We maintain overhead lines of 220 kV and more, and small contact jobs still need a climber or a lift.
We want a quadcopter with a six-axis robotic arm and a gripper, which our crews fly and our own workshop repairs with hand tools.

1. We need 60 aircraft a year.
2. The arm carries 0.5 kg at full stretch.
3. The gripper works at least 500 mm ahead of the front rotor discs.
4. It grips conductors and fittings from 10 to 50 mm across.
5. The arm goes from stowed to stretched in 4 s or less.
6. One charge gives at least 15 minutes in the air with the loaded arm stretched, and 20 % is then left.
7. Take-off mass without payload is 15 kg at most.
8. It stands on its own feet in a van bay 1.7 m wide, 1.5 m long and 0.75 m high, with the arm stowed and the rotors free to turn.
9. It touches live conductors, so it takes on the line's potential. The charging current must pass neither bearings nor electronics.
10. It holds its heading beside steel towers and conductors, where a compass can't be trusted.
11. The pilot has a steadied view ahead, and the arm's operator a view between the gripper's jaws.
12. The arm holds its position when its power fails.
13. One control on the airframe stops rotors and arm during work on the ground.
14. The crew changes batteries without tools, and can't fit them the wrong way round.
15. The arm's joints are closed against dust and drizzle. Motor, brake and electronics of a joint can be replaced in our workshop.

The designer's answer:

**What the job loads**

Summing the pieces gives about 13.0 kg with cables, an estimate to be weighed. That is over my budget of 11 kg, so I size with the higher figure. With 0.5 kg in the claw the weight is 132 N. The stretched arm moves the centre of mass about 150 mm ahead of the middle (estimate). With axles 330 mm from the middle, each front rotor lifts 132/4 × (1 + 150/330) = 48 N, and each rear one 18 N.

**Rotors between the van and the charge**

The hull and its clearance take 240 mm between left and right discs, so the width is 240 mm plus two diameters. I take 610 mm propellers on motors 850 mm apart across and 660 mm along. Two six-cell 14 Ah packs in series hold 44.4 × 14 = 622 Wh.

Ideal power is T^1.5/√(2ρA), which is 393 W for a front rotor and 90 W for a rear one. At 60 % overall efficiency, my assumption, that makes 1,600 W. Arm and avionics add about 80 W.

| Choice | Alternative | Why it loses |
|---|---|---|
| 610 mm propellers | 460 mm | 1,600 × 610/460 = 2,120 W; under 14 minutes |
| | 760 mm | 240 + 2 × 760 = 1,760 mm; wider than the bay |
| Arm on the nose | Arm under the middle | 1,135 mm of reach needed from its root, against 598 mm from the nose |
| Batteries on the rear cross tube | Batteries in the middle | 2.9 kg of cells moved 330 mm; front rotors lift 55 N instead of 48 |
| Rotors under the tubes | Rotors above | Blades sweep at about 370 mm, through battery boxes that stand from 340 to 402 mm |
| Three gear stages, 64:1 | Two stages, 16:1 | 0.25 × 16 = 4 N m, where A2 needs 10.4 |

A rotor gives 69 N at its peak (estimate, to be tested), 1.4 times the 48 N above. The price of this layout is that each battery box shades about 9 % of a rear disc.

**A frame of round tubes**

One 40 × 36 mm carbon boom joins two 25 × 22 mm cross tubes. At peak thrust a cross tube sees 69 N × 359 mm = 24.8 N m at its clamp. Its section modulus is 614 mm³, so the stress is 40 MPa. The moment runs on between the clamps, where the cable port takes 12 mm out of the upper wall and raises the stress to about 70 MPa, or 77 MPa in the front tube, which also has a 6 mm hole below. Split clamps hold the tubes by friction, and 2 mm dowels set their angle.

The legs lean 19° outward, which puts the feet 321 mm apart. A 2 g landing on two legs puts 127 N on each, and 127 × 74 mm over 375 mm³ is 25 MPa at the socket's mouth.

A 36 × 34 mm tube, bonded into the boom's rear end, carries the stop button. A knock of 100 N on its end, 383 mm behind the boom, gives 38.3 N m over 888 mm³, or 43 MPa.

**Six joints from one pattern**

The aircraft can yaw by itself, but it can't roll while it hovers. So A1 rolls the arm about the boom's axis. A2 and A3 pitch, A4 rolls the forearm, A5 bends the wrist and A6 rolls the tool. Each joint is a closed actuator: frameless motor, 64:1 planetary set, crossed roller bearing and driver board. Three lengths serve all six.

The torques needed are estimates for the stretched arm with its payload. A1 carries what A2 does, plus 33 N × 75 mm when the arm leans sideways.

| Axis | Needed, N m | Rated / peak, N m | Motor × 64 × 0.91 |
|---|---|---|---|
| A1 | 13 | 14 / 36 | 0.25 N m gives 14.6 |
| A2 | 10.4 | 14 / 36 | the same |
| A3 | 4.6 | 6.4 / 16 | 0.12 N m gives 7.0 |
| A4, A5 | 1.7 | 3 / 7.5 | 0.052 N m gives 3.0 |
| A6 | 0.25, with the load 50 mm off axis | 3 / 7.5 | the same |

A1 has only 7 % in hand for continuous holding. Its driver board may reach about 84 °C, which a bench test must confirm.

A1 to A3 have spring-applied brakes of 0.3 × 64 = 19 N m. The wrist has none, which keeps its joints short and light. Hardened pins in arc-shaped tracks end every axis's travel.

**Links loaded from the side**

With A1 rolled by 90°, the upper arm bends across its flat. Beside its slots, two bars of 9.5 × 7 mm alone have a second moment of 543 mm⁴. Two ribs of 2 × 14 mm raise it to about 5,800. The stress there is then 10,400/403 = 26 MPa. The weakest place is at the edge of A2's housing, where the link is only 36 × 4 mm: 10,400/96 = 108 MPa.

**A claw that opens like a wedge**

Two geared jaws turn on pivots 20 mm apart. Fully open, the gap is 60 mm at the pads' inner ends and 80 mm at their tips. The rated 1.4 N m gives 0.7/0.081 = 8.6 N on each jaw.

Pivoted jaws are simpler than parallel ones, but they lean about 18° each on a 50 mm object. The pads then need a friction coefficient above 0.32, or the object slides out. That is why they are rubber. With 0.5 kg hanging from the claw the need rises to 0.32 + 4.9/(2 × 8.6 × cos 18°) = 0.62, though, so the jaws must become parallel at the cost of a linkage: 4.9/(2 × 8.6) is then 0.28.

**Cables and line potential**

One 3.4 mm harness runs from board to board through the hollow joints, and coils loosely under each cap to take up the twist. Its bonding core of 0.5 mm² joins tool plate, joint housings and lower deck, so from the tool plate to that deck the charging current has its own path. The jaws have no such lead: to reach the plate, the current crosses their bronze bushes, and part of it can take the gears into the servo. The leads to the speed controllers in the motor pods run inside the boom and cross tubes, with printed liners at the boom's ports. The stop button's lead lies between them in the boom.

Two satellite antennas stand 550 mm apart on the front tube. A difference of 10 mm between them is 1° of heading.

**Making sixty a year**

This number pays for no moulds except a simple one for the feet.

| Pieces | Material | Process |
|---|---|---|
| Boom, cross tubes, base tube, stop tube, forearm, legs | carbon fibre | bought cut to length; all but the legs routed |
| Clamps, motor pods, claw body, tool plate | 6061-T6 | milled |
| Joint housings, caps | 6061-T6 | turned |
| Shafts, flanges | 7075-T6 | turned |
| Arm links | 7075-T6 | milled |
| Decks, battery trays, lids | 6061-T6 | laser-cut |
| Top plates, fingers | 7075-T6 | laser-cut |
| Cover, battery boxes, liners, jaw grids | PA12 | sintered from powder |
| Feet; jaw pads | EPDM; NBR | pressed; cut from sheet |
| Gear shafts, pinion | 42CrMo4 | turned, hobbed |

Milled links keep open pockets and corner radii that a cutter reaches. Turned housings carry all their seats on one axis. Motors, propellers, gear sets, brakes, bearings, servo, cells, gimbal and avionics are bought.

**Assembly and service**

The boom comes first, with the base tube and A1, then the lower deck, the tail, the stop tube, axles, legs, pods and avionics. The root cap's slit plug goes round the harness before A1 is screwed on. The arm is built from its base outward, and each cap goes on once its leads are plugged. Cover, batteries and propellers come last.

With a cap off, board, magnet, brake and rotor come out without breaking a bond. The stator is bonded, so a burnt winding means a new housing with its stator. Forearm tube, root and yoke are bonded too, and are replaced as one.

**Check against the brief**

1. 60 a year: the processes suit it, but it isn't shown; the hours for 60 aircraft with 360 joints have to be worked out.
2. 0.5 kg at full stretch: on the estimated masses A2 to A6 are within their rated torque. A1 isn't shown to be: it has only 7 % in hand, which the wrist's brakes and the parallel jaws may use up. Its torque must be worked out from weighed parts, and above 14 N m it needs a longer motor. All is to be tested, with the temperature of A1's board.
3. Reach: met; the pads' middle is 581 mm ahead of the discs.
4. Grip of 10 to 50 mm: the opening is met; holding a 50 mm object that weighs 0.5 kg is missed with these jaws, and is to be tested with parallel ones.
5. Stowed to stretched: 3 s at 90°/s, since A3 opens fully only after A2 has passed 90°; to be tested with its ramps.
6. Flight time: 622 × 0.8/1,680 W gives 17 to 18 minutes; to be tested.
7. Mass: met at about 13.0 kg, to be confirmed on the scales.
8. Van bay: met; 1,460 wide, about 1,430 long with the stop tube and the arm down on its stops, and at most 650 mm high.
9. Line potential: missed at the jaws, whose plain bushes and geared servo carry the current. From the tool plate to the lower deck it bypasses bearings and boards, which is to be tested on a live line. Beyond the deck the point is missed too, since nothing is bonded there yet: the pods and the gimbal on its rubber mounts need leads, and the rotors, which charge through their motors' bearings, need a path round them. The rubber pads hold a gripped line off the fingers, so each jaw needs a bare metal contact that meets it first. Contact and fingers need a flexible bonding lead to the tool plate, and insulation from the jaw's pivots and gears.
10. Heading without a compass: to be tested beside a tower, which can mask or reflect the satellites' signals. How long the gyros can bridge that has to be worked out.
11. Views: met, by a three-axis gimbal camera under the nose and a small camera between the jaws.
12. Holding without power: met at A1 to A3, missed at the wrist, which can droop as far as its stops. A4 to A6 need brakes too, smaller than A1's, which would cover the holes for the motor leads. They add length and weight, and the jaws' linkage adds more, so A1's torque has to be worked out anew.
13. Stop control: met; a latching button cuts the arm and disables all four speed controllers. In the tail it would lie 450 mm inside the rear discs' edge, and a hand would have to reach in between turning rotors. So it sits at the end of the stop tube, 735 − 635 = 100 mm behind that edge and √(425² + 405²) − 305 = 282 mm from the nearest disc. There it is the aircraft's rearmost point, and a press in flight would cut the rotors too. The button stands 0.3 mm proud of its rim and travels 2.5 mm, so a conductor or a flat bar stops at the rim, but a bolt's end narrower than 12 mm could push it in. That risk stays open. The pilot mustn't back toward a tower, but that isn't enough: an interlock has to bridge the button's rotor contact in flight and free it on the ground.
14. Batteries: met; unevenly set feet drop into keyholes, slide 12 mm inboard and latch.
15. Joints: lip seals, O-rings and rubber bushes close them. A1 would still be open toward the boom's inside, so a slit rubber plug round the harness closes its root cap. All of this is to be tested. Replacement is met, with the stator as noted. The cover isn't rainproof, since it has a 1.5 mm air gap round the boom. Drizzle on the boards could bring the aircraft down, so those under the cover get a protective lacquer before they go in, with plugs and barometer masked. The speed controllers lie outside it, under pod lids that have no gasket and need one. A spray test must still confirm both.

The model below doesn't have the parallel jaws, their contacts, bonding leads and insulation, the wrist's brakes, the bonding beyond the deck, the button's interlock or the pods' gaskets yet. All of them hold up its release.

design.py (build123d, millimetres) builds the pieces and their assembly, and ends with product, the parts list, where each made piece names the folder of its shop programs. Its other words: bodies: what moves as one, the first standing still; joins: how the copies of a body hold; joints: a tree, each at 0 in the pose drawn; stops: copies that meet at the end of a range; couples: gears, screws, belts and cables; cables: drawn only; order: each copy with the way it comes from, and how far; show: about six seconds of the product at work; yearly: how many are made in a year; spec: the ratings, loads, sizes and flows of such a product; drives: what moves each axis; tools: tool points with their payload; balances: it walks, flies, swims or balances. Part 1 of 4:

FILE: design.py
"""Power-line quadcopter with a six-axis arm and a claw. The nose points to -y."""

import math
from collections import defaultdict
from contextlib import contextmanager
from functools import cache
from types import SimpleNamespace

from build123d import *


# ---------------------------------------------------------------- airframe
MOTOR_X, AXLE_Y, AXLE_Z, BOOM_Z = 425, 330, 313, 357  # the motors stand at the ends of two cross tubes
CROSS_D, CROSS_BORE = 25, 22
BOOM_D, BOOM_BORE, BOOM_END = 40, 36, 352
BASE_TUBE_BORE, BASE_TUBE_LAP = 32, 52
BOND = 0.1  # play on the diameter of a bonded tube
PRINT_PLAY = 0.3  # on each side of a cut-out in a printed piece
PORT, PORT_R, BOOM_PORT_Y, SIGNAL_PORT_Y = (22, 12), 3, 70, 30  # cable ports in boom, top plates and cross tubes
LINER_WALL, LINER_LIP, LINER_END = 1.2, 1.5, 14  # printed liners keep the leads off the ports' edges; their end, from the boom's axis
KEY_D, KEY_AT = 2, 2.5  # the dowels that clock the tubes, and their distance from a tube's end

SPLIT = 0.5  # gap between two clamp halves
CLAMP_W, CLAMP_H, CLAMP_T, CLAMP_PITCH = 38, 17, 6, 31
SADDLE_W, SADDLE_H, SADDLE_T, SADDLE_PITCH = 53, 23, 8, 46
SADDLE_AT = (-16, 50)  # from each cross tube toward the middle
TOP_PLATE_T, TOP_PLATE_X, TOP_PLATE_NECK, TOP_PLATE_Y = 4, 68, 29, (-27, 90)
FAIRING = [(-27, 0), (-27, 48), (-24, 55), (4, 65), (22, 58), (47, 57), (68, 67), (90, 7), (90, 0)]  # side view
FAIRING_PANEL = [(37, 7), (37, 50), (50, 50), (65, 56), (82, 7)]
FAIRING_SEAMS, FAIRING_R, FAIRING_WALL, FAIRING_SEAT = (15, 23), 6, 2, 3

BRIDGE_X, BRIDGE_T, PAD_FROM, PAD_T = 86, 4, 42, 9
LEG_X, LEG_LEAN, LEG_D, LEG_BORE = 63, 19, 20, 17
SOCKET_D, SOCKET_L, SOCKET_FLOOR, SOCKET_SCREWS = 23, 35, 14, (-7, 8)
FOOT = [(13, 0), (15, 2), (19.5, 15), (19.5, 32), (14.5, 46), (13, 48)]  # radius, height
FOOT_GROOVES, FOOT_SOLE = (15, 23.5, 32), 8
LEG_TOP = AXLE_Z - CLAMP_H - PAD_T
LEG_L = (LEG_TOP - FOOT[0][0] * math.sin(math.radians(LEG_LEAN))) / math.cos(math.radians(LEG_LEAN))

ANTENNA_X, ANTENNA_BLOCK, ANTENNA_TOP, ANTENNA_SPLIT, ANTENNA_BOTTOM = 275, 40, 19, -5, -18
ANTENNA_SCREWS = [(x, y) for x in (-13, 13) for y in (-16, 16)]
ANTENNA_D, ANTENNA_TIP, ANTENNA_H, ANTENNA_NECK = 26, 19, 39, 4
ANTENNA_STUD = 6  # M6 x 6

# ---------------------------------------------------------------- propulsion
POD_D, POD_LOW, POD_TOP, POD_FLOOR, POD_WALL, POD_CHAMFER, LID_T = 72, -12, 11.5, 3, 2, 5, 2.5
SLEEVE_D, SLEEVE_END, COLLAR_D, COLLAR, TUBE_STOP = 31, -93, 34, (-51, -43), -45
NECK_W, NECK_LOW, POD_WIRE = 24, -6, 9
LUG_W, LUG_X, LUG_Z, SLIT, SLIT_END = 46, (-87, -67), (-6, 4), 1, -63
PINCH_SCREWS = [(x, y) for x in (-82, -72) for y in (-19, 19)]
LID_PCD, LIGHT_X, LIGHT_D = 65, 29, 6
ESC, ESC_SCREWS = (44, 34, 8), [(0, -12), (0, 12)]
MOTOR_D, MOTOR_H, MOTOR_PCD, MOTOR_STATOR, MOTOR_SHAFT = 72, 30, 30, 62, 8  # 6215 outrunner
MOTOR_WIRE_AT, MOTOR_BEARINGS = (-22, 0), (3, 20)
PROP_PCD, PROP_PLANE, PROP_BOLTS, PROP_ANGLE = 15, 14, 21, 45
BLADE = [(29, 18, 0, 5), (45, 20, 2, 4.5), (60, 32, 9, 4), (80, 55, 13, 4), (130, 52, 11, 3.5), (200, 42, 8, 2.8), (270, 28, 6.5, 2), (305, 12, 6, 1.2)]  # radius, chord, pitch angle, thickness

# ---------------------------------------------------------------- batteries
BATTERY_X, BATTERY, BATTERY_R, BATTERY_BASE, BATTERY_FEET, BATTERY_WALL = 212, (195, 134, 62), 8, 10, 8, 2
TRAY, TRAY_T, TRAY_CLAMPS = (172, 96), 2, (-77, 0, 77)
PACK_FEET = [(x, way * y) for x, y in ((-64, 38), (56, 34)) for way in (-1, 1)]  # unevenly set, so that a pack goes on one way only
PACK_NECK, PACK_HEAD, PACK_SLIDE = 6, (11, 3), 12  # each foot slides inboard in a keyhole
LATCH_X, LATCH_W, LATCH_T, LATCH_LIFT, LATCH_BARB, LATCH_WINDOW = (46, 54, 97), 18, 2.8, 0.5, 1.5, (74, 82)  # x: anchor, root and thumb end
BATTERY_SEAM = 56
HOOD_SCREWS = [(x, y) for x in (-90, 90) for y in (-59.5, 59.5)]
HOOD_HOLE = 3.6  # ISO 273 coarse, since base and hood are both printed
CELLS, CELL_PLAY, CUSHION_T = (156, 104, 51), 1, 10  # the cushion is squeezed to 7
PLUG, PLUG_Z, GAUGE, GAUGE_AT = (26, 12), 30, (12, 28, 4), (86, -22)
POLES, POLE_PIN, POLE_SLEEVE, PACK_CORE = [(-5.5, 0), (5.5, 0)], 6, 7.5, 7  # the plug's contacts and its cores of 10 mm2
NOSE, NOSE_KEY, PLUG_L = (22, 10.5, 12), 3, 30  # the socket's nose has two corners cut off

# ---------------------------------------------------------------- cover, about the boom's axis
HULL = [(-168, 46, -54, 69), (-165, 54, -61, 76), (-154, 68, -67, 83), (-125, 77, -69, 92), (-60, 80, -71, 104),
        (40, 80, -71, 112), (135, 80, -69, 109), (166, 79, -67, 103), (179, 73, -62, 96), (184, 64, -54, 87)]  # y, half width, bottom, top
HULL_WALL, HULL_FLANK, HULL_CROWN, HULL_RADII = 2, (36, 38), 4, (14, 24, 22)  # radii: keel, knuckle, shoulder
TAIL_Y, TAIL_BEAD, TAIL_BEAD_TOP, TAIL_LIP, COVER_GAP = 156, 2, 18, 6, 0.3
SCOOP, SCOOP_FLOOR, SCOOP_FLARE = [(-180, 32), (-126, 54), (-94, 1), (-97, -23), (-135, -40), (-180, -42)], 67, 0.8
GROOVE_Y, GROOVE_Z, GROOVE_FLOOR = (-72, 112), (-44, -27), 64
GROOVE_BEAD, GROOVE_BEAD_Z, GROOVE_BEAD_R = (-58, 100), -37, 3.5
SIDE_PANEL, SIDE_PANEL_DEPTH = ((-65, -38), (24, 52)), 0.6
FUNNEL_D, FUNNEL_DEPTH, BOOM_HOLE = 64, 9, 43
COVER_SCREWS, COVER_SCREW_Z, COVER_TAB = (-45, 105), 7, 8
BELLY_SCREWS = [(x, y) for x in (-51, 51) for y in (-100, 100)]
TAIL_SCREWS, TAIL_CABLES = [(-30, 144), (30, 144)], [(x, z) for x in (-42, 42) for z in (-12, 5)]
STOP_Y, STOP_TUBE_BORE, STOP_SPIGOT, STOP_SCREW_Z = 735, 34, 14, -8  # the stop button stands 100 behind the rear discs, in a cap at its tube's end

# ---------------------------------------------------------------- avionics
DECK_T, DECK_SADDLES, LOWER_DECK, UPPER_DECK = 2, (-125, 125), (56, -130, 148), (43, 133)
POWER_BOARD, POWER_SCREWS, POWER_SPACER = (70, 100, 2), [(x, y) for x in (-30, 30) for y in (-45, 45)], 6
PACK_PADS, PACK_HOLE = [(x, -20) for x in (17, -17, 5, -5)], 4.5  # plus, minus, and the link between the packs
PACK_TURN, PACK_LANE = 165, (36, 116)  # inside the tail the packs' cores turn inboard, and go down clear of the saddle and of the deck window's edges
ESC_CORE, ESC_LANE, ESC_PADS, ESC_HOLE = 3.6, 3.6, (36, 43), 3  # plus and minus of each speed controller, 2.5 mm2
ESC_SIGNAL, STOP_SOCKET, PILOT_SOCKET = (13, 40), (29, -14), (-29, -4)
BRANCH_X, BRANCH_PITCH, BRANCH_HOLE = 20, 5, 1.75
BRANCHES = {"arm": (-BRANCH_X, 14), "avionics": (BRANCH_X, 14), "autopilot": (BRANCH_X, 30)}  # each converter's lead
BRANCH_PADS = [(x, y + way * BRANCH_PITCH / 2) for x, y in BRANCHES.values() for way in (-1, 1)]
CONVERTER, CONVERTER_X = (26, 76, 18), 42
HUNG_UNIT, HUNG_X = (20, 36, 12), 32  # brake chopper and autopilot converter hang under the upper deck
COMPUTER, COMPUTER_Y, FAN = (84, 78, 32), -78, (40, 7)
AUTOPILOT, AUTOPILOT_Y, AUTOPILOT_FEET = (46, 62, 15), 4, [(x, y) for x in (-28, 28) for y in (-24, 24)]
RADIO, RADIO_X, RADIO_Y = (36, 68, 14), 23, 82
UNIT_INSET = 6  # of a unit's screws from its edges
DAMPER_D, DAMPER_H = 10, 10

GIMBAL_DAMPERS = [(x, y) for x in (-25, 25) for y in (-13, 13)]
GIMBAL_PLATE, GIMBAL_BASE, GIMBAL_SCREWS = (60, 38, 2), (39, 17), [(x, y) for x in (-12, 12) for y in (-12, 12)]
GIMBAL_DROP, GIMBAL_AHEAD, CAMERA = 58, 6, (29, 24, 30)  # camera: width, lens ahead of the tilt axis, height

# ---------------------------------------------------------------- actuators: z = 0 is the housing's front face, the output points to +z
RATIO, OUTPUT_BEARING_W, WALL, END_WINDING, SHOULDER = 64, 5, 2, 3, 1.2  # three planetary stages of 4:1
CARRIER_T, STAGE_GAP, CARRIER_NOSE = 4, 1.4, (11, 3)  # between two rows of planets lies a carrier of 1 mm
ROTOR_BEARING, HUB_D, LIP_D = (12, 18, 4), 21, 16.4  # 6701 ball bearing
ROTOR_SEAT = ROTOR_BEARING[1] + 0.02  # its outer ring is set with retaining compound
BEARING_GRIP = 0.01  # on the diameter: thin rings bear no more, so each also lies against a shoulder or is clamped
BEARING_NIP = 0.15  # housing and flange end this far short, so that their screws clamp even the narrowest output bearing
SHAFT_BORE, SUN_SHANK, GUIDE_D, GUIDE_BORE = 8.4, 10, 8, 7.2
GUIDE_BUSH = (9, 3)  # in the rotor shaft's rear end; it centres the guide tube beside the encoder's magnet
EYELET, EYELET_FLANGE = (6.6, 8.6), (10.4, 0.8)  # at a guide tube's rear end; a slit bush in a recess of the same size seals its front end
DOG = (3.4, 1.8)  # width and depth of the slot by which the shaft drives the sun, over the whole of its end float
BRAKE, BRAKE_COIL, BRAKE_HUB, BRAKE_PCD = (35, 7.5), 4.5, (14, 12.4), 30  # hub: diameter, and across its flats
OUTPUT_MAGNET, MAGNET_GAP = (14, 2.5), 0.3  # a joint's only encoder magnet; Hall sensors in the stator commutate the motor
BOARD_D, BOARD_T, BOARD_SCREWS, BOARD_BOSS = 35.5, 1.2, [(0, -15.3), (0, 15.3)], 5.5
PHASE_X, HALL_X, LEAD_HOLE = -15.3, 14.5, 5.5
POWER_PLUG, BRAKE_SOCKET = (11.3, 42), (15, -31)  # radius and angle on the board; the two power plugs lie to either side
SHIELD_KEY, TAG_T = 2.7, 0.3  # a radial screw this far behind the stator clocks the end shield
KEY_REACH = 1  # its tip stands this far inside the housing, within the shield's wall and clear of the windings
SPIGOT_L, SPIGOT_GAP, SPIGOT_WALL, CAP_H, CAP_FLOOR, DEEP_CAP_H = 2.8, 0.2, 1.8, 9, 1.2, 12
HARNESS, CORE, PORT_D = 3.4, 1.3, 6.5  # three cores of 0.5 mm2 and two twisted pairs; their plugs pass a port before its slit bush goes in
SEAL_GROOVE, SEAL_GROOVE_DEPTH = (0.5, 2), 0.8  # for an O-ring of 1 mm cord
RING_T, HUB_Z, NOSE_H, SEAL_W, CABLE_GROOVE = 4, 5, 1, 3, 5
NOSE_RELIEF = 0.3  # a flange's shoulder stands back, so that the link bears on the nose alone, under its screws
PIN_SLOT, PIN_ROOM = (2.5, 2.02), 5.5  # of two dowels, one sits in a reamed hole and the other in a slot that points at it; a blind slot's depth
HEAD_D, HEAD_Z, HEAD_PCD, HEAD_SEAT, HEAD_GROOVE, HEAD_DOWELS = 46, 9, 40, 3.5, 3.5, (20, 200)  # the wide flange of A1 and A3
FORE_HEAD_D = 51  # the wide flange of A4
CLEAR = {2: 2.4, 2.5: 2.9, 3: 3.4, 4: 4.5}  # clearance holes
HEADS = {2: 3.8, 2.5: 4.5, 3: 5.5, 4: 7}  # ISO 4762
SUNK, COUNTERBORE = 2.24, {2: 4.3, 2.5: 5, 3: 6}  # ISO 10642 heads are 2.24 d across
PITCH = {2: 0.4, 2.5: 0.45, 3: 0.5, 4: 0.7, 6: 1, 16: 1}
NIP = 0.2  # a shaft ends this far short of its hub's face, so that the washer clamps the hub


def circle_of(d, count, start=0):
    return [at_angle(d / 2, start + 360 * k / count) for k in range(count)]


def at_angle(r, degrees):
    return r * math.cos(math.radians(degrees)), r * math.sin(math.radians(degrees))


def joint_size(name, frame, stack, torque, rows, brake):
    """All sizes of one actuator, from its frame, the length of its motor's stack and the widths of its three rows of planets."""
    j = SimpleNamespace(name=name, stack=stack, torque=torque, rows=rows, brake=brake, **frame)
    j.seat, j.ring_bore, j.neck, j.sun = j.bearing + 11, j.bearing + 8, j.bearing + 3, j.module * j.teeth
    j.z_gear = -OUTPUT_BEARING_W - CARRIER_T - sum(rows) - 2 * STAGE_GAP - 1.2
    j.z_wall = j.z_gear - WALL
    j.z_stack = j.z_wall - 1 - END_WINDING
    j.z_back = j.z_stack - stack
    j.z_web = j.z_back - (BRAKE[1] + 0.5 if brake else END_WINDING + 1)
    j.z_shield = j.z_web - 1.5
    j.z_rear, j.z_tail = j.z_shield + 1, j.z_shield + 0.7  # the rear bearing, and the shaft's end
    j.z_board = j.z_shield - 2.5
    j.z_end = j.z_shield - SPIGOT_GAP - SPIGOT_L
    j.z_port = j.z_end - 4.2
    j.key_sunk = (j.od - j.stator) / 2 + KEY_REACH - j.key_screw
    j.ring_screws = circle_of(j.ring_pcd, j.count, j.ring_start)
    j.cap_screws = circle_of((j.od + j.stator) / 2, j.count, 180 / j.count)
    j.out_screws = circle_of(j.out_pcd, j.count, 180 / j.count)
    j.dowel = at_angle(j.out_pcd / 2, 180)
    j.gear_pins = circle_of(j.bearing + 2, 6)
    j.lead_holes = [(-j.lead_r, 0), (j.lead_r, 0)]
    return j


# Sun and planets have the same number of teeth, and the ring three times as many
FRAME_58 = dict(family="Large", od=58, bearing=35, module=0.4, teeth=35, planets=5, stator=50, stator_bore=35, rotor_bore=26, lead_r=18,
                count=6, screw=3, cap_screw=2.5, key_screw=5, ring_d=61, ring_pcd=52, ring_start=0, out_pcd=27, nose=34, flange_bore=18)
FRAME_47 = dict(family="Small", od=47, bearing=25, module=0.3, teeth=37, planets=4, stator=40, stator_bore=25.5, rotor_bore=17, lead_r=-PHASE_X,
                count=4, screw=2.5, cap_screw=2, key_screw=4, ring_d=49, ring_pcd=41, ring_start=45, out_pcd=19, nose=24, flange_bore=12)
LARGE = joint_size("Large", FRAME_58, 8, 0.25, (2, 2, 5), brake=True)
MEDIUM = joint_size("Medium", FRAME_58, 4, 0.12, (2, 2, 2.5), brake=True)
SMALL = joint_size("Small", FRAME_47, 4, 0.052, (1.5, 1.5, 3), brake=False)
BRAKE_SCREWS = circle_of(BRAKE_PCD, 2, 45)
HEAD_SCREWS, HEAD_PINS = circle_of(HEAD_PCD, 4, 45), [at_angle(HEAD_PCD / 2, a) for a in HEAD_DOWELS]

# ---------------------------------------------------------------- arm
A1_Y, A2_Y, A2_Z = -487, -537, 432
ROOT_FLANGE, ROOT_DOME, ROOT_L, ROOT_SPIGOT, ROOT_PLUG = 3, 44, 9, 25, 6  # the cap that joins A1 to the base tube, and the rubber plug in its end
RETAINER_T, RETAINER_KEY = 8.5, 7
BRACKET_T, BRACKET_LUG, BRACKET_BOSS, BRACKET_BOSS_H = 11, (44, 17), (-19, 6, 9), 8  # lug: height, width; boss: from, to, width
PLATE_X, PLATE_T, PLATE_HUB, PLATE_BORE, PLATE_SEAT, PLATE_CLOCK = 21, 10, 39, 16, 6.5, -75
PLATE_EDGE = [(26, -85), (34, -89), (41, -86), (41, -32), (33, -32), (18, -18)]
SIDE_SCREWS, SIDE_PINS, SIDE_JACK, SIDE_SCREW_Z, SIDE_PIN_Z = (37, 23, 9, -5), (37, -5), 9, 7.5, 2.8  # above A1, and ahead of its flange
UPPER_L, UPPER_RISE, UPPER_W, UPPER_X, UPPER_HUB, UPPER_RECESS = 270, 7.5, 36, (13, 20), 54, (27, 3)
UPPER_SLOTS, SLOT_W = [(42, 127), (145, 232)], 17
UPPER_RIB, UPPER_RIB_END = (2, 14), 241  # along both edges of the link's inner side
DUCT_SCREWS = [(x, y) for x in (40, 136, 229) for y in (-13, 13)]
DUCT, DUCT_W, DUCT_WALL = [(32, 13), (32, -43.5), (55, -43.5), (125, 3), (236, 3), (236, 13)], 19, 1.6  # from above
A2_X = UPPER_X[1] - RING_T
A3_X = A2_X - HEAD_Z
FORE_RISE, FORE_OFFSET, A3_CLOCK = 12, 63, 30
A4_U, A5_U, A5_W, A6_U = 20, 195, 19, 278  # along the forearm, and above it
ELBOW_W, ELBOW_SHELF, ELBOW_BACK = 40, (-33, -29), -3
FORE_D, FORE_BORE, FORE_FLANGE, FORE_FLANGE_T, FORE_SPIGOT, FORE_SEAT = 32, 29, 49, 4, 18, 8
YOKE_WALL, YOKE_COLLAR, YOKE_BORE, YOKE_SLOT = (-30, -24.5), -40, 25, (-47, -26)
WRIST_W, WRIST_PLATE = 32, (27.5, 31)

FOLDED = UPPER_RISE + FORE_RISE
RANGES = {"A1": [-90, 90], "A2": [-UPPER_RISE, 180 - UPPER_RISE], "A3": [-FOLDED, 180 - FOLDED], "A4": [-90, 90], "A5": [-90, 90], "A6": [-150, 150]}
# Each joint ends where a hardened pin meets the end of an arc-shaped track, OVERRUN past its range; the folded arm rests on those of A2 and A3
OVERRUN, STOP_PLAY, STOP_L, STOP_HUB = 3, 0.3, 8, (44, 3.5)  # the hubs of wrist link and tool plate carry the tracks of A5 and A6
STOPS = {axis: (low - OVERRUN * (axis not in ("A2", "A3")), high + OVERRUN) for axis, (low, high) in RANGES.items()}
ARM_STOP, FORE_STOP, WRIST_STOP = (26, 4), (24.5, 3), (20.5, 3)  # a pin's distance from the axis, and its diameter
STOP_GRIP = 0.02  # its hole is reamed this much under size
A2_STOP_ANGLES = (-45, 75)  # on the upper arm: one pin for each end

# ---------------------------------------------------------------- claw: x along the tool from the flange, z along the jaws' pivots
CLAW_L, CLAW_W, CLAW_H, CLAW_SIDE, CLAW_FLOOR, CLAW_FRONT, TOOL_PLATE_T = 59, 48, 44, 2, 3, 5, 7
CLAW_THREAD, SHAFT_THREAD = 6, 8  # depths of tapped holes
CLAW_SIDE_SCREWS, CLAW_LID_SCREWS = (-12, 12), [(3.5, -15), (3.5, 15), (55.3, -19.5), (55.3, 19.5)]
MODULE, GEAR_TEETH, PINION_TEETH, GEAR_Z, BACKLASH = 0.8, 25, 17, (10, 16), 0.06
PIVOT_X, PIVOT_Y, PIVOT_D, HEX = 42, MODULE * GEAR_TEETH / 2, 6, 5
PINION_HEX = HEX + 0.05  # it slips onto the widest servo output, and the screw clamps it
SERVO_X = PIVOT_X - MODULE * (GEAR_TEETH + PINION_TEETH) / 2
SERVO, SERVO_SCREWS = (20, 40, 26), [(x, y) for x in (-6, 6) for y in (-16, 16)]
EYE_D, EYE_Z = 8, -4  # the camera between the jaws
FINGER_Z, FINGER_T, FINGER_R, RIB_T = 24.5, 3, 2.5, 4
SHAFT_END, PINION_W = FINGER_Z + FINGER_T - NIP, GEAR_Z[1] - GEAR_Z[0] + 1
FINGER = [(-7, -6), (8, -6), (24, 17), (46, 31), (68, 30), (91, 27.5), (92, 32.5), (45, 46), (-6, 18)]  # from the pivot
FINGER_WINDOWS = [((3, 12), (8, 15), 7), ((30, 29), (38, 35), 5), ((70, 34), (75, 32.6), 3.2)]  # slots: from, to, width
MIDDLE_RIB = [(14, 20), (27, 19), *FINGER[3:8], (11, 27)]
JAW_BARS = [((20, 26), (14, 7), 29), ((61, 34), (10, 7), 0), ((42, 31), (4, 4), 30)]  # middle, section, angle
PAD, PAD_AT, PAD_ROWS = (24, 7, 1.5), 81, (-21, 0, 21)  # three pads a jaw, this far ahead of the pivots; they lie flat on each other when shut
JAW_SHUT, JAW_OPEN = -22, 3  # the pads meet, and their tips stand 80 apart
TOOL_TAG = (0, 15)  # where the bonding core ends on the tool plate

BELOW, ABOVE = (Align.CENTER, Align.CENTER, Align.MAX), (Align.CENTER, Align.CENTER, Align.MIN)
CENTRE = [(0, 0)]


# ================================================================ features that many pieces share
def top(z):
    return Plane.XY.offset(z)


def under(z):
    """A face that looks down; holes on it keep their x, and take -y."""
    return Plane((0, 0, z), (1, 0, 0), (0, 0, -1))


def flipped(spots):
    return [(x, -y) for x, y in spots]


def drill(face, spots, d, depth, counterbore=None, sink=None):
    """Holes into a face of the part being built; counterbore: diameter and depth."""
    with Locations(face), Locations(*spots):
        Cylinder(d / 2, depth, align=BELOW, mode=Mode.SUBTRACT)
        if counterbore:
            Cylinder(counterbore[0] / 2, counterbore[1], align=BELOW, mode=Mode.SUBTRACT)
        if sink:
            Cone(d / 2, sink / 2, (sink - d) / 2, align=BELOW, mode=Mode.SUBTRACT)


def block(x, y, z, mode=Mode.ADD):
    """A box between two values on each axis."""
    with Locations((sum(x) / 2, sum(y) / 2, sum(z) / 2)):
        Box(abs(x[1] - x[0]), abs(y[1] - y[0]), abs(z[1] - z[0]), mode=mode)


def both(size):
    return -size / 2, size / 2


def corners(points):
    """A closed outline; a point's third number is the chamfer of that corner."""
    out = []
    for k, p in enumerate(points):
        if len(p) == 2:
            out.append(p)
            continue
        for q in (points[k - 1], points[(k + 1) % len(points)]):
            run = math.dist(p[:2], q[:2])
            out.append((p[0] + (q[0] - p[0]) * p[2] / run, p[1] + (q[1] - p[1]) * p[2] / run))
    return out


def outline(points, plane=Plane.XY, radius=0):
    with BuildSketch(plane) as sketch:
        with BuildLine():
            Polyline(*corners(points), close=True)
        make_face()
        if radius:
            fillet(sketch.vertices(), radius)
    return sketch.sketch


def turn(*points, mode=Mode.ADD):
    """Revolves a half section (radius, z) about z."""
    revolve(outline(points, Plane.XZ), Axis.Z, mode=mode)


def make_ring(bore, outside, length):
    with BuildPart() as ring:
        turn((bore / 2, 0), (outside / 2, 0), (outside / 2, length), (bore / 2, length))
    return ring.part


def hollow_corners(sketch):
    """The corners of a sketch's outer edge that a cutter can't reach."""
    face = sketch.faces()[0]
    around = lambda v: sum(face.is_inside(Vector(v) + Vector(*at_angle(0.2, a + 1))) for a in range(0, 360, 10))
    return [v for v in face.outer_wire().vertices() if around(v) > 19]


def link_ring(j, face, spots):
    """The bore and screw circle with which a link holds an actuator and clamps its output bearing; face is the ring's outer side."""
    drill(face, CENTRE, j.ring_bore, RING_T, sink=j.ring_bore + 0.6)
    drill(face, spots, CLEAR[j.screw], RING_T, sink=SUNK * j.screw)


def stop_track(face, stop, start, end, depth):
    """The arc-shaped track in which a stop pin travels between two angles of that face."""
    r, pin = stop
    short = math.degrees(STOP_PLAY / r)
    with BuildSketch(face) as track:
        SlotArc(Edge.make_circle(r, start_angle=start + short, end_angle=end - short), pin + 2 * STOP_PLAY)
    extrude(track.sketch, amount=depth, dir=-face.z_dir, mode=Mode.SUBTRACT)


def pin_seats(face, hole, slot, depth, slot_depth=None):
    """A reamed hole and a slot for a pair of dowels, which then go in whatever their distance"""
    drill(face, [hole], 2, depth)
    with BuildSketch(face) as seat:
        with Locations(slot):
            SlotOverall(*PIN_SLOT, rotation=math.degrees(math.atan2(hole[1] - slot[1], hole[0] - slot[0])))
    extrude(seat.sketch, amount=slot_depth or depth, dir=-face.z_dir, mode=Mode.SUBTRACT)


def key_notch(end):
    """A notch for a dowel in a tube's end; `end` lies outside the tube, with x pointing into it."""
    with BuildSketch(end) as notch:
        SlotCenterToCenter(2 * KEY_AT, KEY_D + 0.04)
    extrude(notch.sketch, amount=4, dir=-end.z_dir, mode=Mode.SUBTRACT)


def cable_port(face, depth, inset=0, mode=Mode.SUBTRACT):
    with BuildSketch(face) as port:
        RectangleRounded(PORT[0] - 2 * inset, PORT[1] - 2 * inset, PORT_R - inset)
    extrude(port.sketch, amount=depth, dir=-face.z_dir, mode=mode)


def inset_screws(size):
    return [(x * (size[0] / 2 - UNIT_INSET), y * (size[1] / 2 - UNIT_INSET)) for x in (-1, 1) for y in (-1, 1)]


def moved(spots, dx, dy):
    return [(x + dx, y + dy) for x, y in spots]


# ================================================================ standard parts
def hex_socket(z, d, flats):
    with BuildSketch(top(z)) as socket:
        RegularPolygon(flats / 2, 6, major_radius=False)
    extrude(socket.sketch, amount=-0.45 * d, mode=Mode.SUBTRACT)


def make_cap_screw(d, length):
    with BuildPart() as screw:
        turn((0, -length), (d / 2, -length, 0.12 * d), (d / 2, 0), (HEADS[d] / 2, 0), (HEADS[d] / 2, d, 0.1 * d), (0, d))
        hex_socket(d, d, {2: 1.5, 2.5: 2, 3: 2.5, 4: 3}[d])
    return screw.part


def make_sunk_screw(d, length):
    with BuildPart() as screw:
        turn((0, -length), (d / 2, -length, 0.1 * d), (d / 2, -(SUNK - 1) * d / 2), (SUNK * d / 2, 0), (0, 0))
        hex_socket(0, d, {2: 1.3, 2.5: 1.5, 3: 2}[d])
    return screw.part


def make_button_screw(d, length):
    with BuildPart() as screw:
        turn((0, -length), (d / 2, -length, 0.12 * d), (d / 2, 0), (0.94 * d, 0), (0.94 * d, 0.1 * d), (0.75 * d, 0.38 * d), (0.42 * d, 0.55 * d), (0, 0.55 * d))
        hex_socket(0.55 * d, 0.8 * d, {2.5: 1.5, 3: 2}[d])
    return screw.part


def make_nut():
    with BuildPart() as nut:  # ISO 4032 M3
        with BuildSketch():
            RegularPolygon(5.5 / 2, 6, major_radius=False)
            Circle(3 / 2, mode=Mode.SUBTRACT)
        extrude(amount=2.4)
    return nut.part


def make_lock_nut():
    with BuildPart() as nut:  # ISO 10511 M3
        add(make_nut())
        turn((1.5, 2.4), (2.6, 2.4), (2.6, 4, 0.4), (1.5, 4))
    return nut.part


def make_dowel(d, length):
    with BuildPart() as dowel:
        turn((0, 0), (d / 2, 0, 0.1 * d), (d / 2, length, 0.1 * d), (0, length))
    return dowel.part


def make_insert(d, length):
    with BuildPart() as insert:
        turn((d / 2, 0), (d / 2 + 0.5, 0), (d / 2 + 0.5, -length), (d / 2, -length))
    return insert.part


def make_o_ring(bore):
    with BuildPart() as ring:
        Torus(bore / 2 + 0.5, 0.5)
    return ring.part


def make_bush():
    with BuildPart() as bush:  # flanged plain bush 6 x 8 x 4
        turn((3.02, 1), (6, 1), (6, 0), (4.03, 0), (4.03, -3, 0.4), (3.02, -3))
    return bush.part


def make_cable_bush(hole=PORT_D, lip=0.8):
    with BuildPart() as bush:  # drawn as fitted and without its slit: it is moulded 0.4 larger outside and 0.3 smaller inside
        r = hole / 2
        turn((HARNESS / 2, 0.8), (r + lip, 0.8, 0.3), (r + lip, 0), (r + 0.04, 0), (r + 0.04, -5.5, 0.3), (HARNESS / 2, -5.5))
    return bush.part


def make_eyelet():
    with BuildPart() as eyelet:
        bore, shank, (flange, rise) = EYELET[0] / 2, EYELET[1] / 2 + 0.02, EYELET_FLANGE
        turn((bore, rise, 0.6), (flange / 2, rise, 0.2), (flange / 2, 0), (shank, 0), (shank, -BOARD_T, 0.2), (bore, -BOARD_T, 0.4))
    return eyelet.part


def make_solder_tag(d, ring, bend, tail, width, rise):
    with BuildPart() as tag:  # the tail points along x
        Cylinder(ring / 2, TAG_T, align=ABOVE)
        block((0, bend), both(width), (0, TAG_T))
        with Locations(Location((bend, 0, 0), (0, -rise, 0))):
            Box(tail, width, TAG_T, align=(Align.MIN, Align.CENTER, Align.MIN))
        drill(top(TAG_T), CENTRE, d + 0.2, TAG_T)
    return tag.part


def make_grommet():
    with BuildPart() as grommet:  # for a 12 mm hole
        turn((4, 1.5), (8, 1.5, 0.6), (8, 0), (6, 0), (6, -HULL_WALL), (7, -HULL_WALL), (6.2, -HULL_WALL - 1.5), (4, -HULL_WALL - 1.5))
    return grommet.part


def make_damper():
    with BuildPart() as damper:  # an M3 stud above, an M3 tapped hole below; gel and steel ends are one piece
        r = DAMPER_D / 2
        turn((0, 5), (1.5, 5, 0.3), (1.5, 0), (r - 1, 0), (r, -3), (r, 3 - DAMPER_H), (r - 1, -DAMPER_H), (0, -DAMPER_H))
        drill(under(-DAMPER_H), CENTRE, 3, 5)
    return damper.part


def make_stop_switch():
    with BuildPart() as body:  # 16 mm panel push button
        turn((0, -26), (7, -26), (7, -15), (8, -15), (8, 0), (9, 0), (9, 2, 0.8), (6.1, 2), (6.1, -3.1), (0, -3.1))
        with Locations(top(-26)), GridLocations(8, 5, 2, 2):
            Box(0.5, 2.8, 7, align=BELOW)
    return body.part


def make_stop_button():
    with BuildPart() as button:
        turn((0, -0.5), (6, -0.5), (6, 2.3, 0.25), (0, 2.3))
    return button.part


def make_stop_nut():
    with BuildPart() as nut:
        with BuildSketch(top(-HULL_WALL)):
            RegularPolygon(9, 6, major_radius=False)
            Circle(8.04, mode=Mode.SUBTRACT)
        extrude(amount=-3)
    return nut.part


# ================================================================ airframe
def make_cross_tube(front):
    with BuildPart() as tube:
        with BuildSketch(Plane.YZ):
            Circle(CROSS_D / 2)
            Circle(CROSS_BORE / 2, mode=Mode.SUBTRACT)
        extrude(amount=MOTOR_X + TUBE_STOP, both=True)
        cable_port(top(CROSS_D), CROSS_D)
        drill(top(CROSS_D), [(-LEG_X, 0), (LEG_X, 0)], KEY_D + 0.04, CROSS_D)
        for way in (-1, 1):
            key_notch(Plane((way * (MOTOR_X + TUBE_STOP), 0, CROSS_D / 2), (-way, 0, 0), (0, 0, 1)))
        if front:  # for the leads of the antennas and the gimbal
            drill(top(CROSS_D / 2), [(-ANTENNA_X, 0), (ANTENNA_X, 0)], 8, CROSS_D / 2)
            drill(top(0), CENTRE, 6, CROSS_D)
    return tube.part


BOOM_KEYS = (SADDLE_AT[0] - AXLE_Y, AXLE_Y - SADDLE_AT[1])  # the front dowel also passes the base tube


def make_boom():
    with BuildPart() as boom:
        with BuildSketch(Plane.XZ):
            Circle(BOOM_D / 2)
            Circle(BOOM_BORE / 2, mode=Mode.SUBTRACT)
        extrude(amount=BOOM_END, both=True)
        for y in (-AXLE_Y, -BOOM_PORT_Y, BOOM_PORT_Y, AXLE_Y):
            cable_port(Plane((0, y, 0)), BOOM_D)
        cable_port(Plane((0, SIGNAL_PORT_Y, BOOM_D)), BOOM_D)
        drill(top(0), [(0, y) for y in BOOM_KEYS], KEY_D + 0.04, BOOM_D)
    return boom.part


BASE_TUBE_Y = (A1_Y - LARGE.z_end + ROOT_L, BASE_TUBE_LAP - BOOM_END)


def make_base_tube():
    with BuildPart() as tube:  # y = 0 is over the front cross tube
        with BuildSketch(Plane.XZ.offset(-BASE_TUBE_Y[1] - AXLE_Y)):
            Circle((BOOM_BORE - BOND) / 2)
            Circle(BASE_TUBE_BORE / 2, mode=Mode.SUBTRACT)
        extrude(amount=BASE_TUBE_Y[1] - BASE_TUBE_Y[0])
        cable_port(top(0), BOOM_D)
        drill(top(0), [(0, SADDLE_AT[0])], KEY_D + 0.04, BOOM_D)
        key_notch(Plane((0, BASE_TUBE_Y[0] + AXLE_Y, -BOOM_BORE / 2), (0, 1, 0), (0, 0, -1)))
    return tube.part


def make_axle_liner():
    with BuildPart() as liner:  # from the boom through the top plate into the cross tube
        length = BOOM_Z - AXLE_Z - CROSS_BORE / 2 + 2 - LINER_END
        cable_port(top(-LINER_END), length, PRINT_PLAY, Mode.ADD)
        cable_port(top(-SADDLE_H - TOP_PLATE_T), LINER_LIP, -LINER_LIP, Mode.ADD)
        cable_port(top(-LINER_END), length, PRINT_PLAY + LINER_WALL)
    return liner.part


def make_port_liner():
    with BuildPart() as liner:  # its flange is shaped to the boom
        length = BOOM_D / 2 + LINER_LIP - LINER_END
        cable_port(top(-LINER_END), length, -LINER_LIP, Mode.ADD)
        drill(Plane.XZ.offset(PORT[1]), CENTRE, BOOM_D, 2 * PORT[1])
        cable_port(top(-LINER_END), length, PRINT_PLAY, Mode.ADD)
        cable_port(top(-LINER_END), length, PRINT_PLAY + LINER_WALL)
    return liner.part


STOP_TUBE_Y = (BOOM_END - BASE_TUBE_LAP, STOP_Y - HULL_WALL)


def make_stop_tube():
    with BuildPart() as tube:  # y = 0 is over the rear cross tube
        with BuildSketch(Plane.XZ.offset(AXLE_Y - STOP_TUBE_Y[1])):
            Circle((BOOM_BORE - BOND) / 2)
            Circle(STOP_TUBE_BORE / 2, mode=Mode.SUBTRACT)
        extrude(amount=STOP_TUBE_Y[1] - STOP_TUBE_Y[0])
        cable_port(top(0), BOOM_D)
        for way in (-1, 1):
            drill(side_face(way, BOOM_BORE / 2), [(STOP_Y + STOP_SCREW_Z - AXLE_Y, 0)], CLEAR[3], 4)
    return tube.part


def make_stop_cap():
    with BuildPart() as cap:  # z = 0 is its outside, where the button's rim lies
        rim, spigot, hole = (BOOM_BORE - BOND) / 2, (STOP_TUBE_BORE - BOND) / 2, 8.1
        turn((hole, 0), (rim, 0, 0.5), (rim, -HULL_WALL), (spigot, -HULL_WALL), (spigot, -STOP_SPIGOT, 0.5), (spigot - 4, -STOP_SPIGOT), (spigot - 4, -HULL_WALL), (hole, -HULL_WALL))
        for way in (-1, 1):
            drill(side_face(way, spigot), [(0, way * STOP_SCREW_Z)], 3, 5)
    return cap.part


def clamp_half(width, height, thick, bore, pitch, hole, keyed=True):
    """Half of a split clamp; the tube lies along z, and the back of the half looks to +y."""
    with BuildPart() as half:
        with BuildSketch():
            with Locations((0, SPLIT / 2)):
                Rectangle(width, height - SPLIT / 2, align=(Align.CENTER, Align.MIN))
            Circle(bore / 2, mode=Mode.SUBTRACT)
        extrude(amount=thick / 2, both=True)
        back = Plane((0, height, 0), (1, 0, 0), (0, 1, 0))
        drill(back, [(-pitch / 2, 0), (pitch / 2, 0)], hole, height)
        if keyed:  # any of them can take the dowel that clocks its tube
            drill(back, CENTRE, KEY_D, height)
    return half.part


def make_tube_clamp():
    return clamp_half(CLAMP_W, CLAMP_H, CLAMP_T, CROSS_D, CLAMP_PITCH, CLEAR[3])


def make_boom_saddle():
    return clamp_half(SADDLE_W, SADDLE_H, SADDLE_T, BOOM_D, SADDLE_PITCH, CLEAR[3])


def make_boom_cap():
    return clamp_half(SADDLE_W, SADDLE_H, SADDLE_T, BOOM_D, SADDLE_PITCH, 3, keyed=False)


AXLE_SCREWS = [(x, y) for x in (-LEG_X, LEG_X) for y in both(CLAMP_PITCH)]
NOSE_SCREWS = [(x, y) for y in SADDLE_AT for x in both(SADDLE_PITCH)]
DECK_SCREWS = [(x, y) for y in DECK_SADDLES for x in both(SADDLE_PITCH)]
LEG_SCREWS = [(side * (LEG_X + x), 0) for side in (-1, 1) for x in SOCKET_SCREWS]
TRAY_CLAMP_SCREWS = [(x, y) for x in TRAY_CLAMPS for y in both(CLAMP_PITCH)]


def make_top_plate():
    with BuildPart() as plate:
        with BuildSketch() as shape:
            Rectangle(2 * TOP_PLATE_X, CLAMP_W + 2)
            with Locations((0, sum(TOP_PLATE_Y) / 2)):
                Rectangle(2 * TOP_PLATE_NECK, TOP_PLATE_Y[1] - TOP_PLATE_Y[0])
            fillet(shape.vertices(), 3)
            with Locations((0, 71)):  # lightening window
                RectangleRounded(32, 24, 6, mode=Mode.SUBTRACT)
        extrude(amount=TOP_PLATE_T)
        cable_port(top(TOP_PLATE_T), TOP_PLATE_T)
        drill(top(TOP_PLATE_T), AXLE_SCREWS + NOSE_SCREWS, CLEAR[3], TOP_PLATE_T)
    return plate.part


def make_fairing():
    axis_z, half = SADDLE_H, TOP_PLATE_NECK
    with BuildPart() as fairing:
        side = outline(FAIRING, Plane.YZ)
        extrude(side, amount=half, both=True)
        fillet(fairing.edges().filter_by(Axis.X).filter_by_position(Axis.Z, 40, 80), FAIRING_R)
        with BuildSketch(Plane.YZ) as room:
            with BuildLine():
                Polyline((FAIRING[0][0], -10), *FAIRING[1:-1], (FAIRING[-1][0], -10), close=True)
            make_face()
            fillet(room.vertices().filter_by_position(Axis.Y, 40, 80), FAIRING_R)
            offset(amount=-FAIRING_WALL, kind=Kind.INTERSECTION)
        extrude(amount=half - FAIRING_WALL, both=True, mode=Mode.SUBTRACT)
        for way in (-1, 1):  # side panels and seams
            extrude(outline(FAIRING_PANEL, Plane.YZ.offset(way * half), 3), amount=0.7, both=True, mode=Mode.SUBTRACT)
            for y in FAIRING_SEAMS:
                block((way * (half - 0.6), way * half), (y - 0.6, y + 0.6), (4, 53), Mode.SUBTRACT)
        for x, y in NOSE_SCREWS:  # bosses down to the boom caps
            block((math.copysign(SADDLE_PITCH / 2 - 4.5, x), math.copysign(half - 1, x)), (y - 4.5, y + 4.5), (2 * SADDLE_H, 56))
        drill(top(70), NOSE_SCREWS, CLEAR[3], 70 - 2 * SADDLE_H, (COUNTERBORE[3], 70 - 2 * SADDLE_H - FAIRING_SEAT))
        for y, d, way in ((0, BOOM_BORE + 1, 1), (60, BOOM_D + 1, -1)):  # it drops over the tubes
            with BuildSketch(Plane.XZ.offset(-y)):
                with Locations((0, axis_z)):
                    Circle(d / 2)
                    Rectangle(d, axis_z, align=(Align.CENTER, Align.MAX))
            extrude(amount=40 * way, mode=Mode.SUBTRACT)
        block(both(2 * half), TOP_PLATE_Y, (0, COVER_GAP), Mode.SUBTRACT)  # it stands on its bosses, clear of the plate
    return fairing.part


def make_leg_bridge():
    with BuildPart() as bridge:
        with BuildSketch():
            RectangleRounded(2 * BRIDGE_X, CLAMP_W + 2, 2)
            RectangleRounded(36, 18, 6, mode=Mode.SUBTRACT)  # the gimbal's lead passes here
        extrude(amount=-PAD_T)
        block(both(2 * PAD_FROM), both(2 * CLAMP_W), (-PAD_T, -BRIDGE_T), Mode.SUBTRACT)
        drill(top(0), AXLE_SCREWS + GIMBAL_DAMPERS, 3, PAD_T)
        drill(top(0), LEG_SCREWS, CLEAR[3], PAD_T)
    return bridge.part


SOCKET_FACE = Plane.XY.rotated((0, LEG_LEAN, 0))


def make_leg_socket():
    with BuildPart() as socket:  # z runs up the leg; the slanted face lies against the bridge
        bore = (LEG_D + BOND) / 2
        turn((0, 5), (SOCKET_D / 2, 5), (SOCKET_D / 2, -SOCKET_L, 0.5), (bore, -SOCKET_L, 0.5), (bore, -SOCKET_FLOOR), (0, -SOCKET_FLOOR))
        split(bisect_by=SOCKET_FACE, keep=Keep.BOTTOM)
        drill(SOCKET_FACE, [(x, 0) for x in SOCKET_SCREWS], 3, 9)
    return socket.part


def make_leg():
    with BuildPart() as leg:
        turn((LEG_BORE / 2, -SOCKET_FLOOR), (LEG_D / 2, -SOCKET_FLOOR), (LEG_D / 2, FOOT_SOLE - LEG_L), (LEG_BORE / 2, FOOT_SOLE - LEG_L))
    return leg.part


def make_foot():
    with BuildPart() as foot:
        bore = (LEG_D + BOND) / 2
        turn((0, 0), *FOOT, (bore, FOOT[-1][1], 0.8), (bore, FOOT_SOLE), (0, FOOT_SOLE))
        for z in FOOT_GROOVES:
            turn((17, z - 0.7), (21, z - 1.6), (21, z + 1.6), (17, z + 0.7), mode=Mode.SUBTRACT)
    return foot.part


def antenna_stock(z):
    extrude(outline([(x * ANTENNA_BLOCK / 2, y * ANTENNA_BLOCK / 2, 2) for x, y in ((-1, -1), (1, -1), (1, 1), (-1, 1))], top(z[0])), amount=z[1] - z[0], dir=(0, 0, 1))
    drill(Plane.YZ.offset(ANTENNA_BLOCK / 2), CENTRE, CROSS_D, ANTENNA_BLOCK)


def make_antenna_block():
    with BuildPart() as piece:
        antenna_stock((ANTENNA_SPLIT + SPLIT, ANTENNA_TOP))
        block(both(ANTENNA_BLOCK), both(CROSS_D), (ANTENNA_SPLIT, 0), Mode.SUBTRACT)
        with BuildSketch(top(ANTENNA_TOP - ANTENNA_STUD)):  # relieved between its two cheeks
            RectangleRounded(17, 35, 3.5)
        extrude(amount=-CROSS_D, mode=Mode.SUBTRACT)
        drill(top(ANTENNA_TOP), CENTRE, ANTENNA_STUD, ANTENNA_STUD)
        drill(under(ANTENNA_SPLIT + SPLIT), ANTENNA_SCREWS, 3, 9)
    return piece.part


def make_antenna_cradle():
    with BuildPart() as cradle:
        antenna_stock((ANTENNA_BOTTOM, ANTENNA_SPLIT))
        with BuildSketch(top(ANTENNA_BOTTOM + 2)):
            RectangleRounded(17, 35, 3.5)
        extrude(amount=CROSS_D, mode=Mode.SUBTRACT)
        drill(under(ANTENNA_BOTTOM), ANTENNA_SCREWS, CLEAR[3], ANTENNA_SPLIT - ANTENNA_BOTTOM, (COUNTERBORE[3], 3.5))
    return cradle.part


def make_antenna():
    with BuildPart() as antenna:
        turn((0, -ANTENNA_STUD), (ANTENNA_STUD / 2, -ANTENNA_STUD, 0.5), (ANTENNA_STUD / 2, 0), (8, 0), (8, ANTENNA_NECK), (ANTENNA_D / 2, ANTENNA_NECK, 0.6), (ANTENNA_TIP / 2, ANTENNA_H, 1), (0, ANTENNA_H))
    return antenna.part


# ================================================================ propulsion: +x points away from the aircraft, z = 0 is the cross tube's axis
MOTOR_SCREWS, LID_SCREWS, PROP_SCREWS = circle_of(MOTOR_PCD, 4, 45), circle_of(LID_PCD, 4, 45), circle_of(PROP_PCD, 4, 45)
POD_KEY = (TUBE_STOP - KEY_AT, 0)  # a dowel in the tube's notch sets the thrust upright


def sleeve_section(x, d):
    """A round sleeve with the band from which its lugs are cut."""
    with BuildSketch(Plane.YZ.offset(x)) as section:
        Circle(d / 2)
        with Locations((0, sum(LUG_Z) / 2)):
            Rectangle(LUG_W, LUG_Z[1] - LUG_Z[0])
        fillet(hollow_corners(section.sketch_local), 6.2)
    return section.sketch


def make_motor_pod():
    r = POD_D / 2
    with BuildPart() as pod:
        extrude(sleeve_section(SLEEVE_END, SLEEVE_D), amount=COLLAR[0] - SLEEVE_END)
        extrude(sleeve_section(COLLAR[0], COLLAR_D), amount=COLLAR[1] - COLLAR[0])
        with BuildSketch() as plan:
            with Locations((SLEEVE_END, 0)):
                Rectangle(-SLEEVE_END, SLEEVE_D + 0.4, align=(Align.MIN, Align.CENTER))
            with Locations((sum(LUG_X) / 2, 0)):
                RectangleRounded(LUG_X[1] - LUG_X[0], LUG_W - 0.4, 2)
            fillet(hollow_corners(plan.sketch_local), 3.2)
            ramp = [(COLLAR[0] - 5, SLEEVE_D / 2 + 0.2), (COLLAR[0], COLLAR_D / 2 + 0.2), (0, COLLAR_D / 2 + 0.2)]
            add(outline([*flipped(ramp), *ramp[::-1]]))
        extrude(amount=POD_D, both=True, mode=Mode.INTERSECT)
        turn((0, POD_LOW), (r, POD_LOW, POD_CHAMFER), (r, POD_TOP), (0, POD_TOP))
        with BuildSketch(top(NECK_LOW)) as neck:
            Circle(r)
            Rectangle(-COLLAR[0], NECK_W, align=(Align.MAX, Align.CENTER))
            with Locations((COLLAR[1], 0)):
                collar = Rectangle(20, POD_D, align=(Align.MAX, Align.CENTER))
            fillet(hollow_corners(neck.sketch_local), 3.2)
            add(collar, mode=Mode.SUBTRACT)
        extrude(amount=POD_TOP - NECK_LOW)
        end = Plane((SLEEVE_END, 0, 0), (0, 1, 0), (-1, 0, 0))
        drill(end, CENTRE, CROSS_D, TUBE_STOP - SLEEVE_END, sink=CROSS_D + 1)
        drill(end, CENTRE, POD_WIRE, -SLEEVE_END - r + 2 * POD_WALL)
        with BuildSketch(top(POD_TOP)) as room:  # for the speed controller
            Circle(r - POD_WALL)
            with Locations(*LID_SCREWS):
                Circle(3.2, mode=Mode.SUBTRACT)
            fillet([v for v in room.vertices() if abs(v.Y) > 1], 3.2)
        extrude(amount=POD_LOW + POD_CHAMFER + 1 - POD_TOP, mode=Mode.SUBTRACT)
        drill(top(0), CENTRE, POD_D - 2 * POD_CHAMFER - 6, -POD_LOW - POD_FLOOR)
        drill(top(0), MOTOR_SCREWS, CLEAR[4], -POD_LOW)
        drill(top(0), [MOTOR_WIRE_AT], 8, -POD_LOW)
        drill(top(POD_TOP), LID_SCREWS, 2.5, 8)
        drill(top(COLLAR_D / 2), [POD_KEY], KEY_D, COLLAR_D / 2)
        drill(top(LUG_Z[1] + 5), PINCH_SCREWS, COUNTERBORE[3], 5)
        drill(top(LUG_Z[1]), PINCH_SCREWS, 3, LUG_Z[1] - LUG_Z[0] + 2, (CLEAR[3], LUG_Z[1]))
        block((SLEEVE_END, SLIT_END), both(LUG_W), both(SLIT), Mode.SUBTRACT)
    return pod.part

def make_pod_lid():
    with BuildPart() as lid:
        Cylinder(POD_D / 2, LID_T, align=ABOVE)
        drill(top(LID_T), LID_SCREWS + ESC_SCREWS, CLEAR[2.5], LID_T, sink=SUNK * 2.5)
        drill(top(LID_T), [(LIGHT_X, 0)], LIGHT_D, LID_T)
    return lid.part


def make_nav_light():
    with BuildPart() as light:
        turn((0, -6), (LIGHT_D / 2 - 0.02, -6), (LIGHT_D / 2 - 0.02, 0), (5, 0), (5, 1), (3, 2.5), (0, 3))
    return light.part


def make_speed_controller():
    with BuildPart() as esc:  # its heat plate lies against the lid at z = 0
        with BuildSketch():
            RectangleRounded(*ESC[:2], 4)
        extrude(amount=-ESC[2])
        with Locations(Location((8, -7, -ESC[2] - 2), (0, 90, 0)), Location((8, 7, -ESC[2] - 2), (0, 90, 0))):
            Cylinder(3, 18)  # capacitors
        drill(top(0), ESC_SCREWS, 2.5, 5)
    return esc.part


def make_motor_base():
    with BuildPart() as base:  # z = 0 is the mounting face, the propeller lies toward +z
        turn((6, 0), (30, 0), (30, 3), (20, 5), (10, 5), (10, 25), (8, 25), (8, 20), (7, 20), (7, 8), (8, 8), (8, 3), (6, 3))
        drill(under(0), MOTOR_SCREWS, 4, 5)
        drill(under(0), [MOTOR_WIRE_AT], 8, 5)
    return base.part


def make_motor_bearing():
    return make_ring(MOTOR_SHAFT + 0.06, 16, 5)


def make_motor_stator():
    with BuildPart() as stator:
        r = MOTOR_STATOR / 2
        turn((10, 13), (19, 13), (19, 6.5, 1), (r - 1.5, 6.5, 1), (r - 1.5, 8), (r, 8), (r, 23), (r - 1.5, 23), (r - 1.5, 25, 1), (19, 25, 1), (19, 18), (10, 18))
        with PolarLocations(r - 4, 24):
            Box(10, 1.2, 60, mode=Mode.SUBTRACT)  # between the coils
    return stator.part


def make_motor_bell():
    with BuildPart() as bell:
        r, shaft = MOTOR_D / 2, MOTOR_SHAFT / 2
        turn((0, 1), (5, 1), (5, 2.9), (shaft, 2.9), (shaft, 25.1), (11, 25.5), (11, 27), (MOTOR_STATOR / 2 + 0.4, 27), (MOTOR_STATOR / 2 + 0.4, 7), (r - 2, 7), (r - 2, 1), (r, 1),
             (r, MOTOR_H, 1), (shaft, MOTOR_H), (shaft, MOTOR_H + 4, 0.5), (0, MOTOR_H + 4))
        with BuildSketch(top(MOTOR_H)):
            with PolarLocations(22, 6):
                SlotOverall(15, 9, rotation=90)  # air windows
        extrude(amount=-3, mode=Mode.SUBTRACT)
        drill(top(MOTOR_H), PROP_SCREWS, 3, 4.5)
    return bell.part


def blade_section(r, chord, angle, thick, hand):
    """An aerofoil at that radius; its leading edge lies nearest the motor."""
    nose = Plane((r, hand * 9, PROP_PLANE), (0, -hand * math.cos(math.radians(angle)), math.sin(math.radians(angle))), (hand, 0, 0))
    back = [(0, 0), (0.08 * chord, 0.42 * thick), (0.35 * chord, 0.6 * thick), (0.7 * chord, 0.42 * thick), (chord, 0.25)]
    belly = [(0, 0), (0.08 * chord, -0.3 * thick), (0.35 * chord, -0.4 * thick), (0.7 * chord, -0.25 * thick), (chord, -0.25)]
    back, belly = ([nose.from_local_coords(p) for p in side] for side in (back, belly))
    return Wire([Edge.make_spline(back), Edge.make_line(back[-1], belly[-1]), Edge.make_spline(belly[::-1])])


def make_propeller(hand):
    """A folding two-blade propeller; z = 0 lies on the motor's bell and +z points down. hand 1 turns clockwise seen from above."""
    blade = Solid.make_loft([blade_section(*row, hand) for row in BLADE], ruled=True)
    with BuildPart() as prop:  # the blades are drawn fast on their bolts
        Cylinder(11, PROP_PLANE + 3, align=ABOVE)
        for z in (PROP_PLANE - 6, PROP_PLANE + 3):
            with BuildSketch(top(z)):
                SlotOverall(2 * PROP_BOLTS + 18, 18)
                Circle(11)
            extrude(amount=3)
        with PolarLocations(PROP_BOLTS, 2), Locations((0, 0, PROP_PLANE)):
            Cylinder(8.5, 6)
            with Locations((6, 0)):
                Box(10, 13, 3)
            Cylinder(3.5, 16)  # blade bolts
        with PolarLocations(0, 2):
            add(blade)
        drill(under(0), CENTRE, MOTOR_SHAFT + 0.04, 5)
        drill(top(PROP_PLANE + 6), PROP_SCREWS, 3.2, PROP_PLANE + 6, (COUNTERBORE[3], 4))
    return prop.part


# ================================================================ batteries: z = 0 is the box's bottom, +x points outboard
def make_battery_tray():
    with BuildPart() as tray:
        with BuildSketch():
            RectangleRounded(*TRAY, 8)
            with Locations((-38.5, 0), (38.5, 0)):
                RectangleRounded(58, 54, 8, mode=Mode.SUBTRACT)
            with Locations((0, -42), (0, 42)):
                RectangleRounded(76, 26, 6, mode=Mode.SUBTRACT)
            with Locations(*moved(PACK_FEET, PACK_SLIDE / 2, 0)):  # keyholes
                SlotCenterToCenter(PACK_SLIDE, PACK_NECK + 2 * PRINT_PLAY, mode=Mode.SUBTRACT)
            with Locations((sum(LATCH_WINDOW) / 2, 0)):
                RectangleRounded(LATCH_WINDOW[1] - LATCH_WINDOW[0], LATCH_W + 3, 1, mode=Mode.SUBTRACT)
        extrude(amount=TRAY_T)
        drill(top(TRAY_T), moved(PACK_FEET, PACK_SLIDE, 0), PACK_HEAD[0] + 2 * PRINT_PLAY, TRAY_T)
        drill(top(TRAY_T), TRAY_CLAMP_SCREWS, CLEAR[3], TRAY_T)
    return tray.part


def battery_plan(z, inset=0):
    with BuildSketch(top(z)) as plan:
        RectangleRounded(BATTERY[0] - 2 * inset, BATTERY[1] - 2 * inset, BATTERY_R - inset)
    return plan.sketch
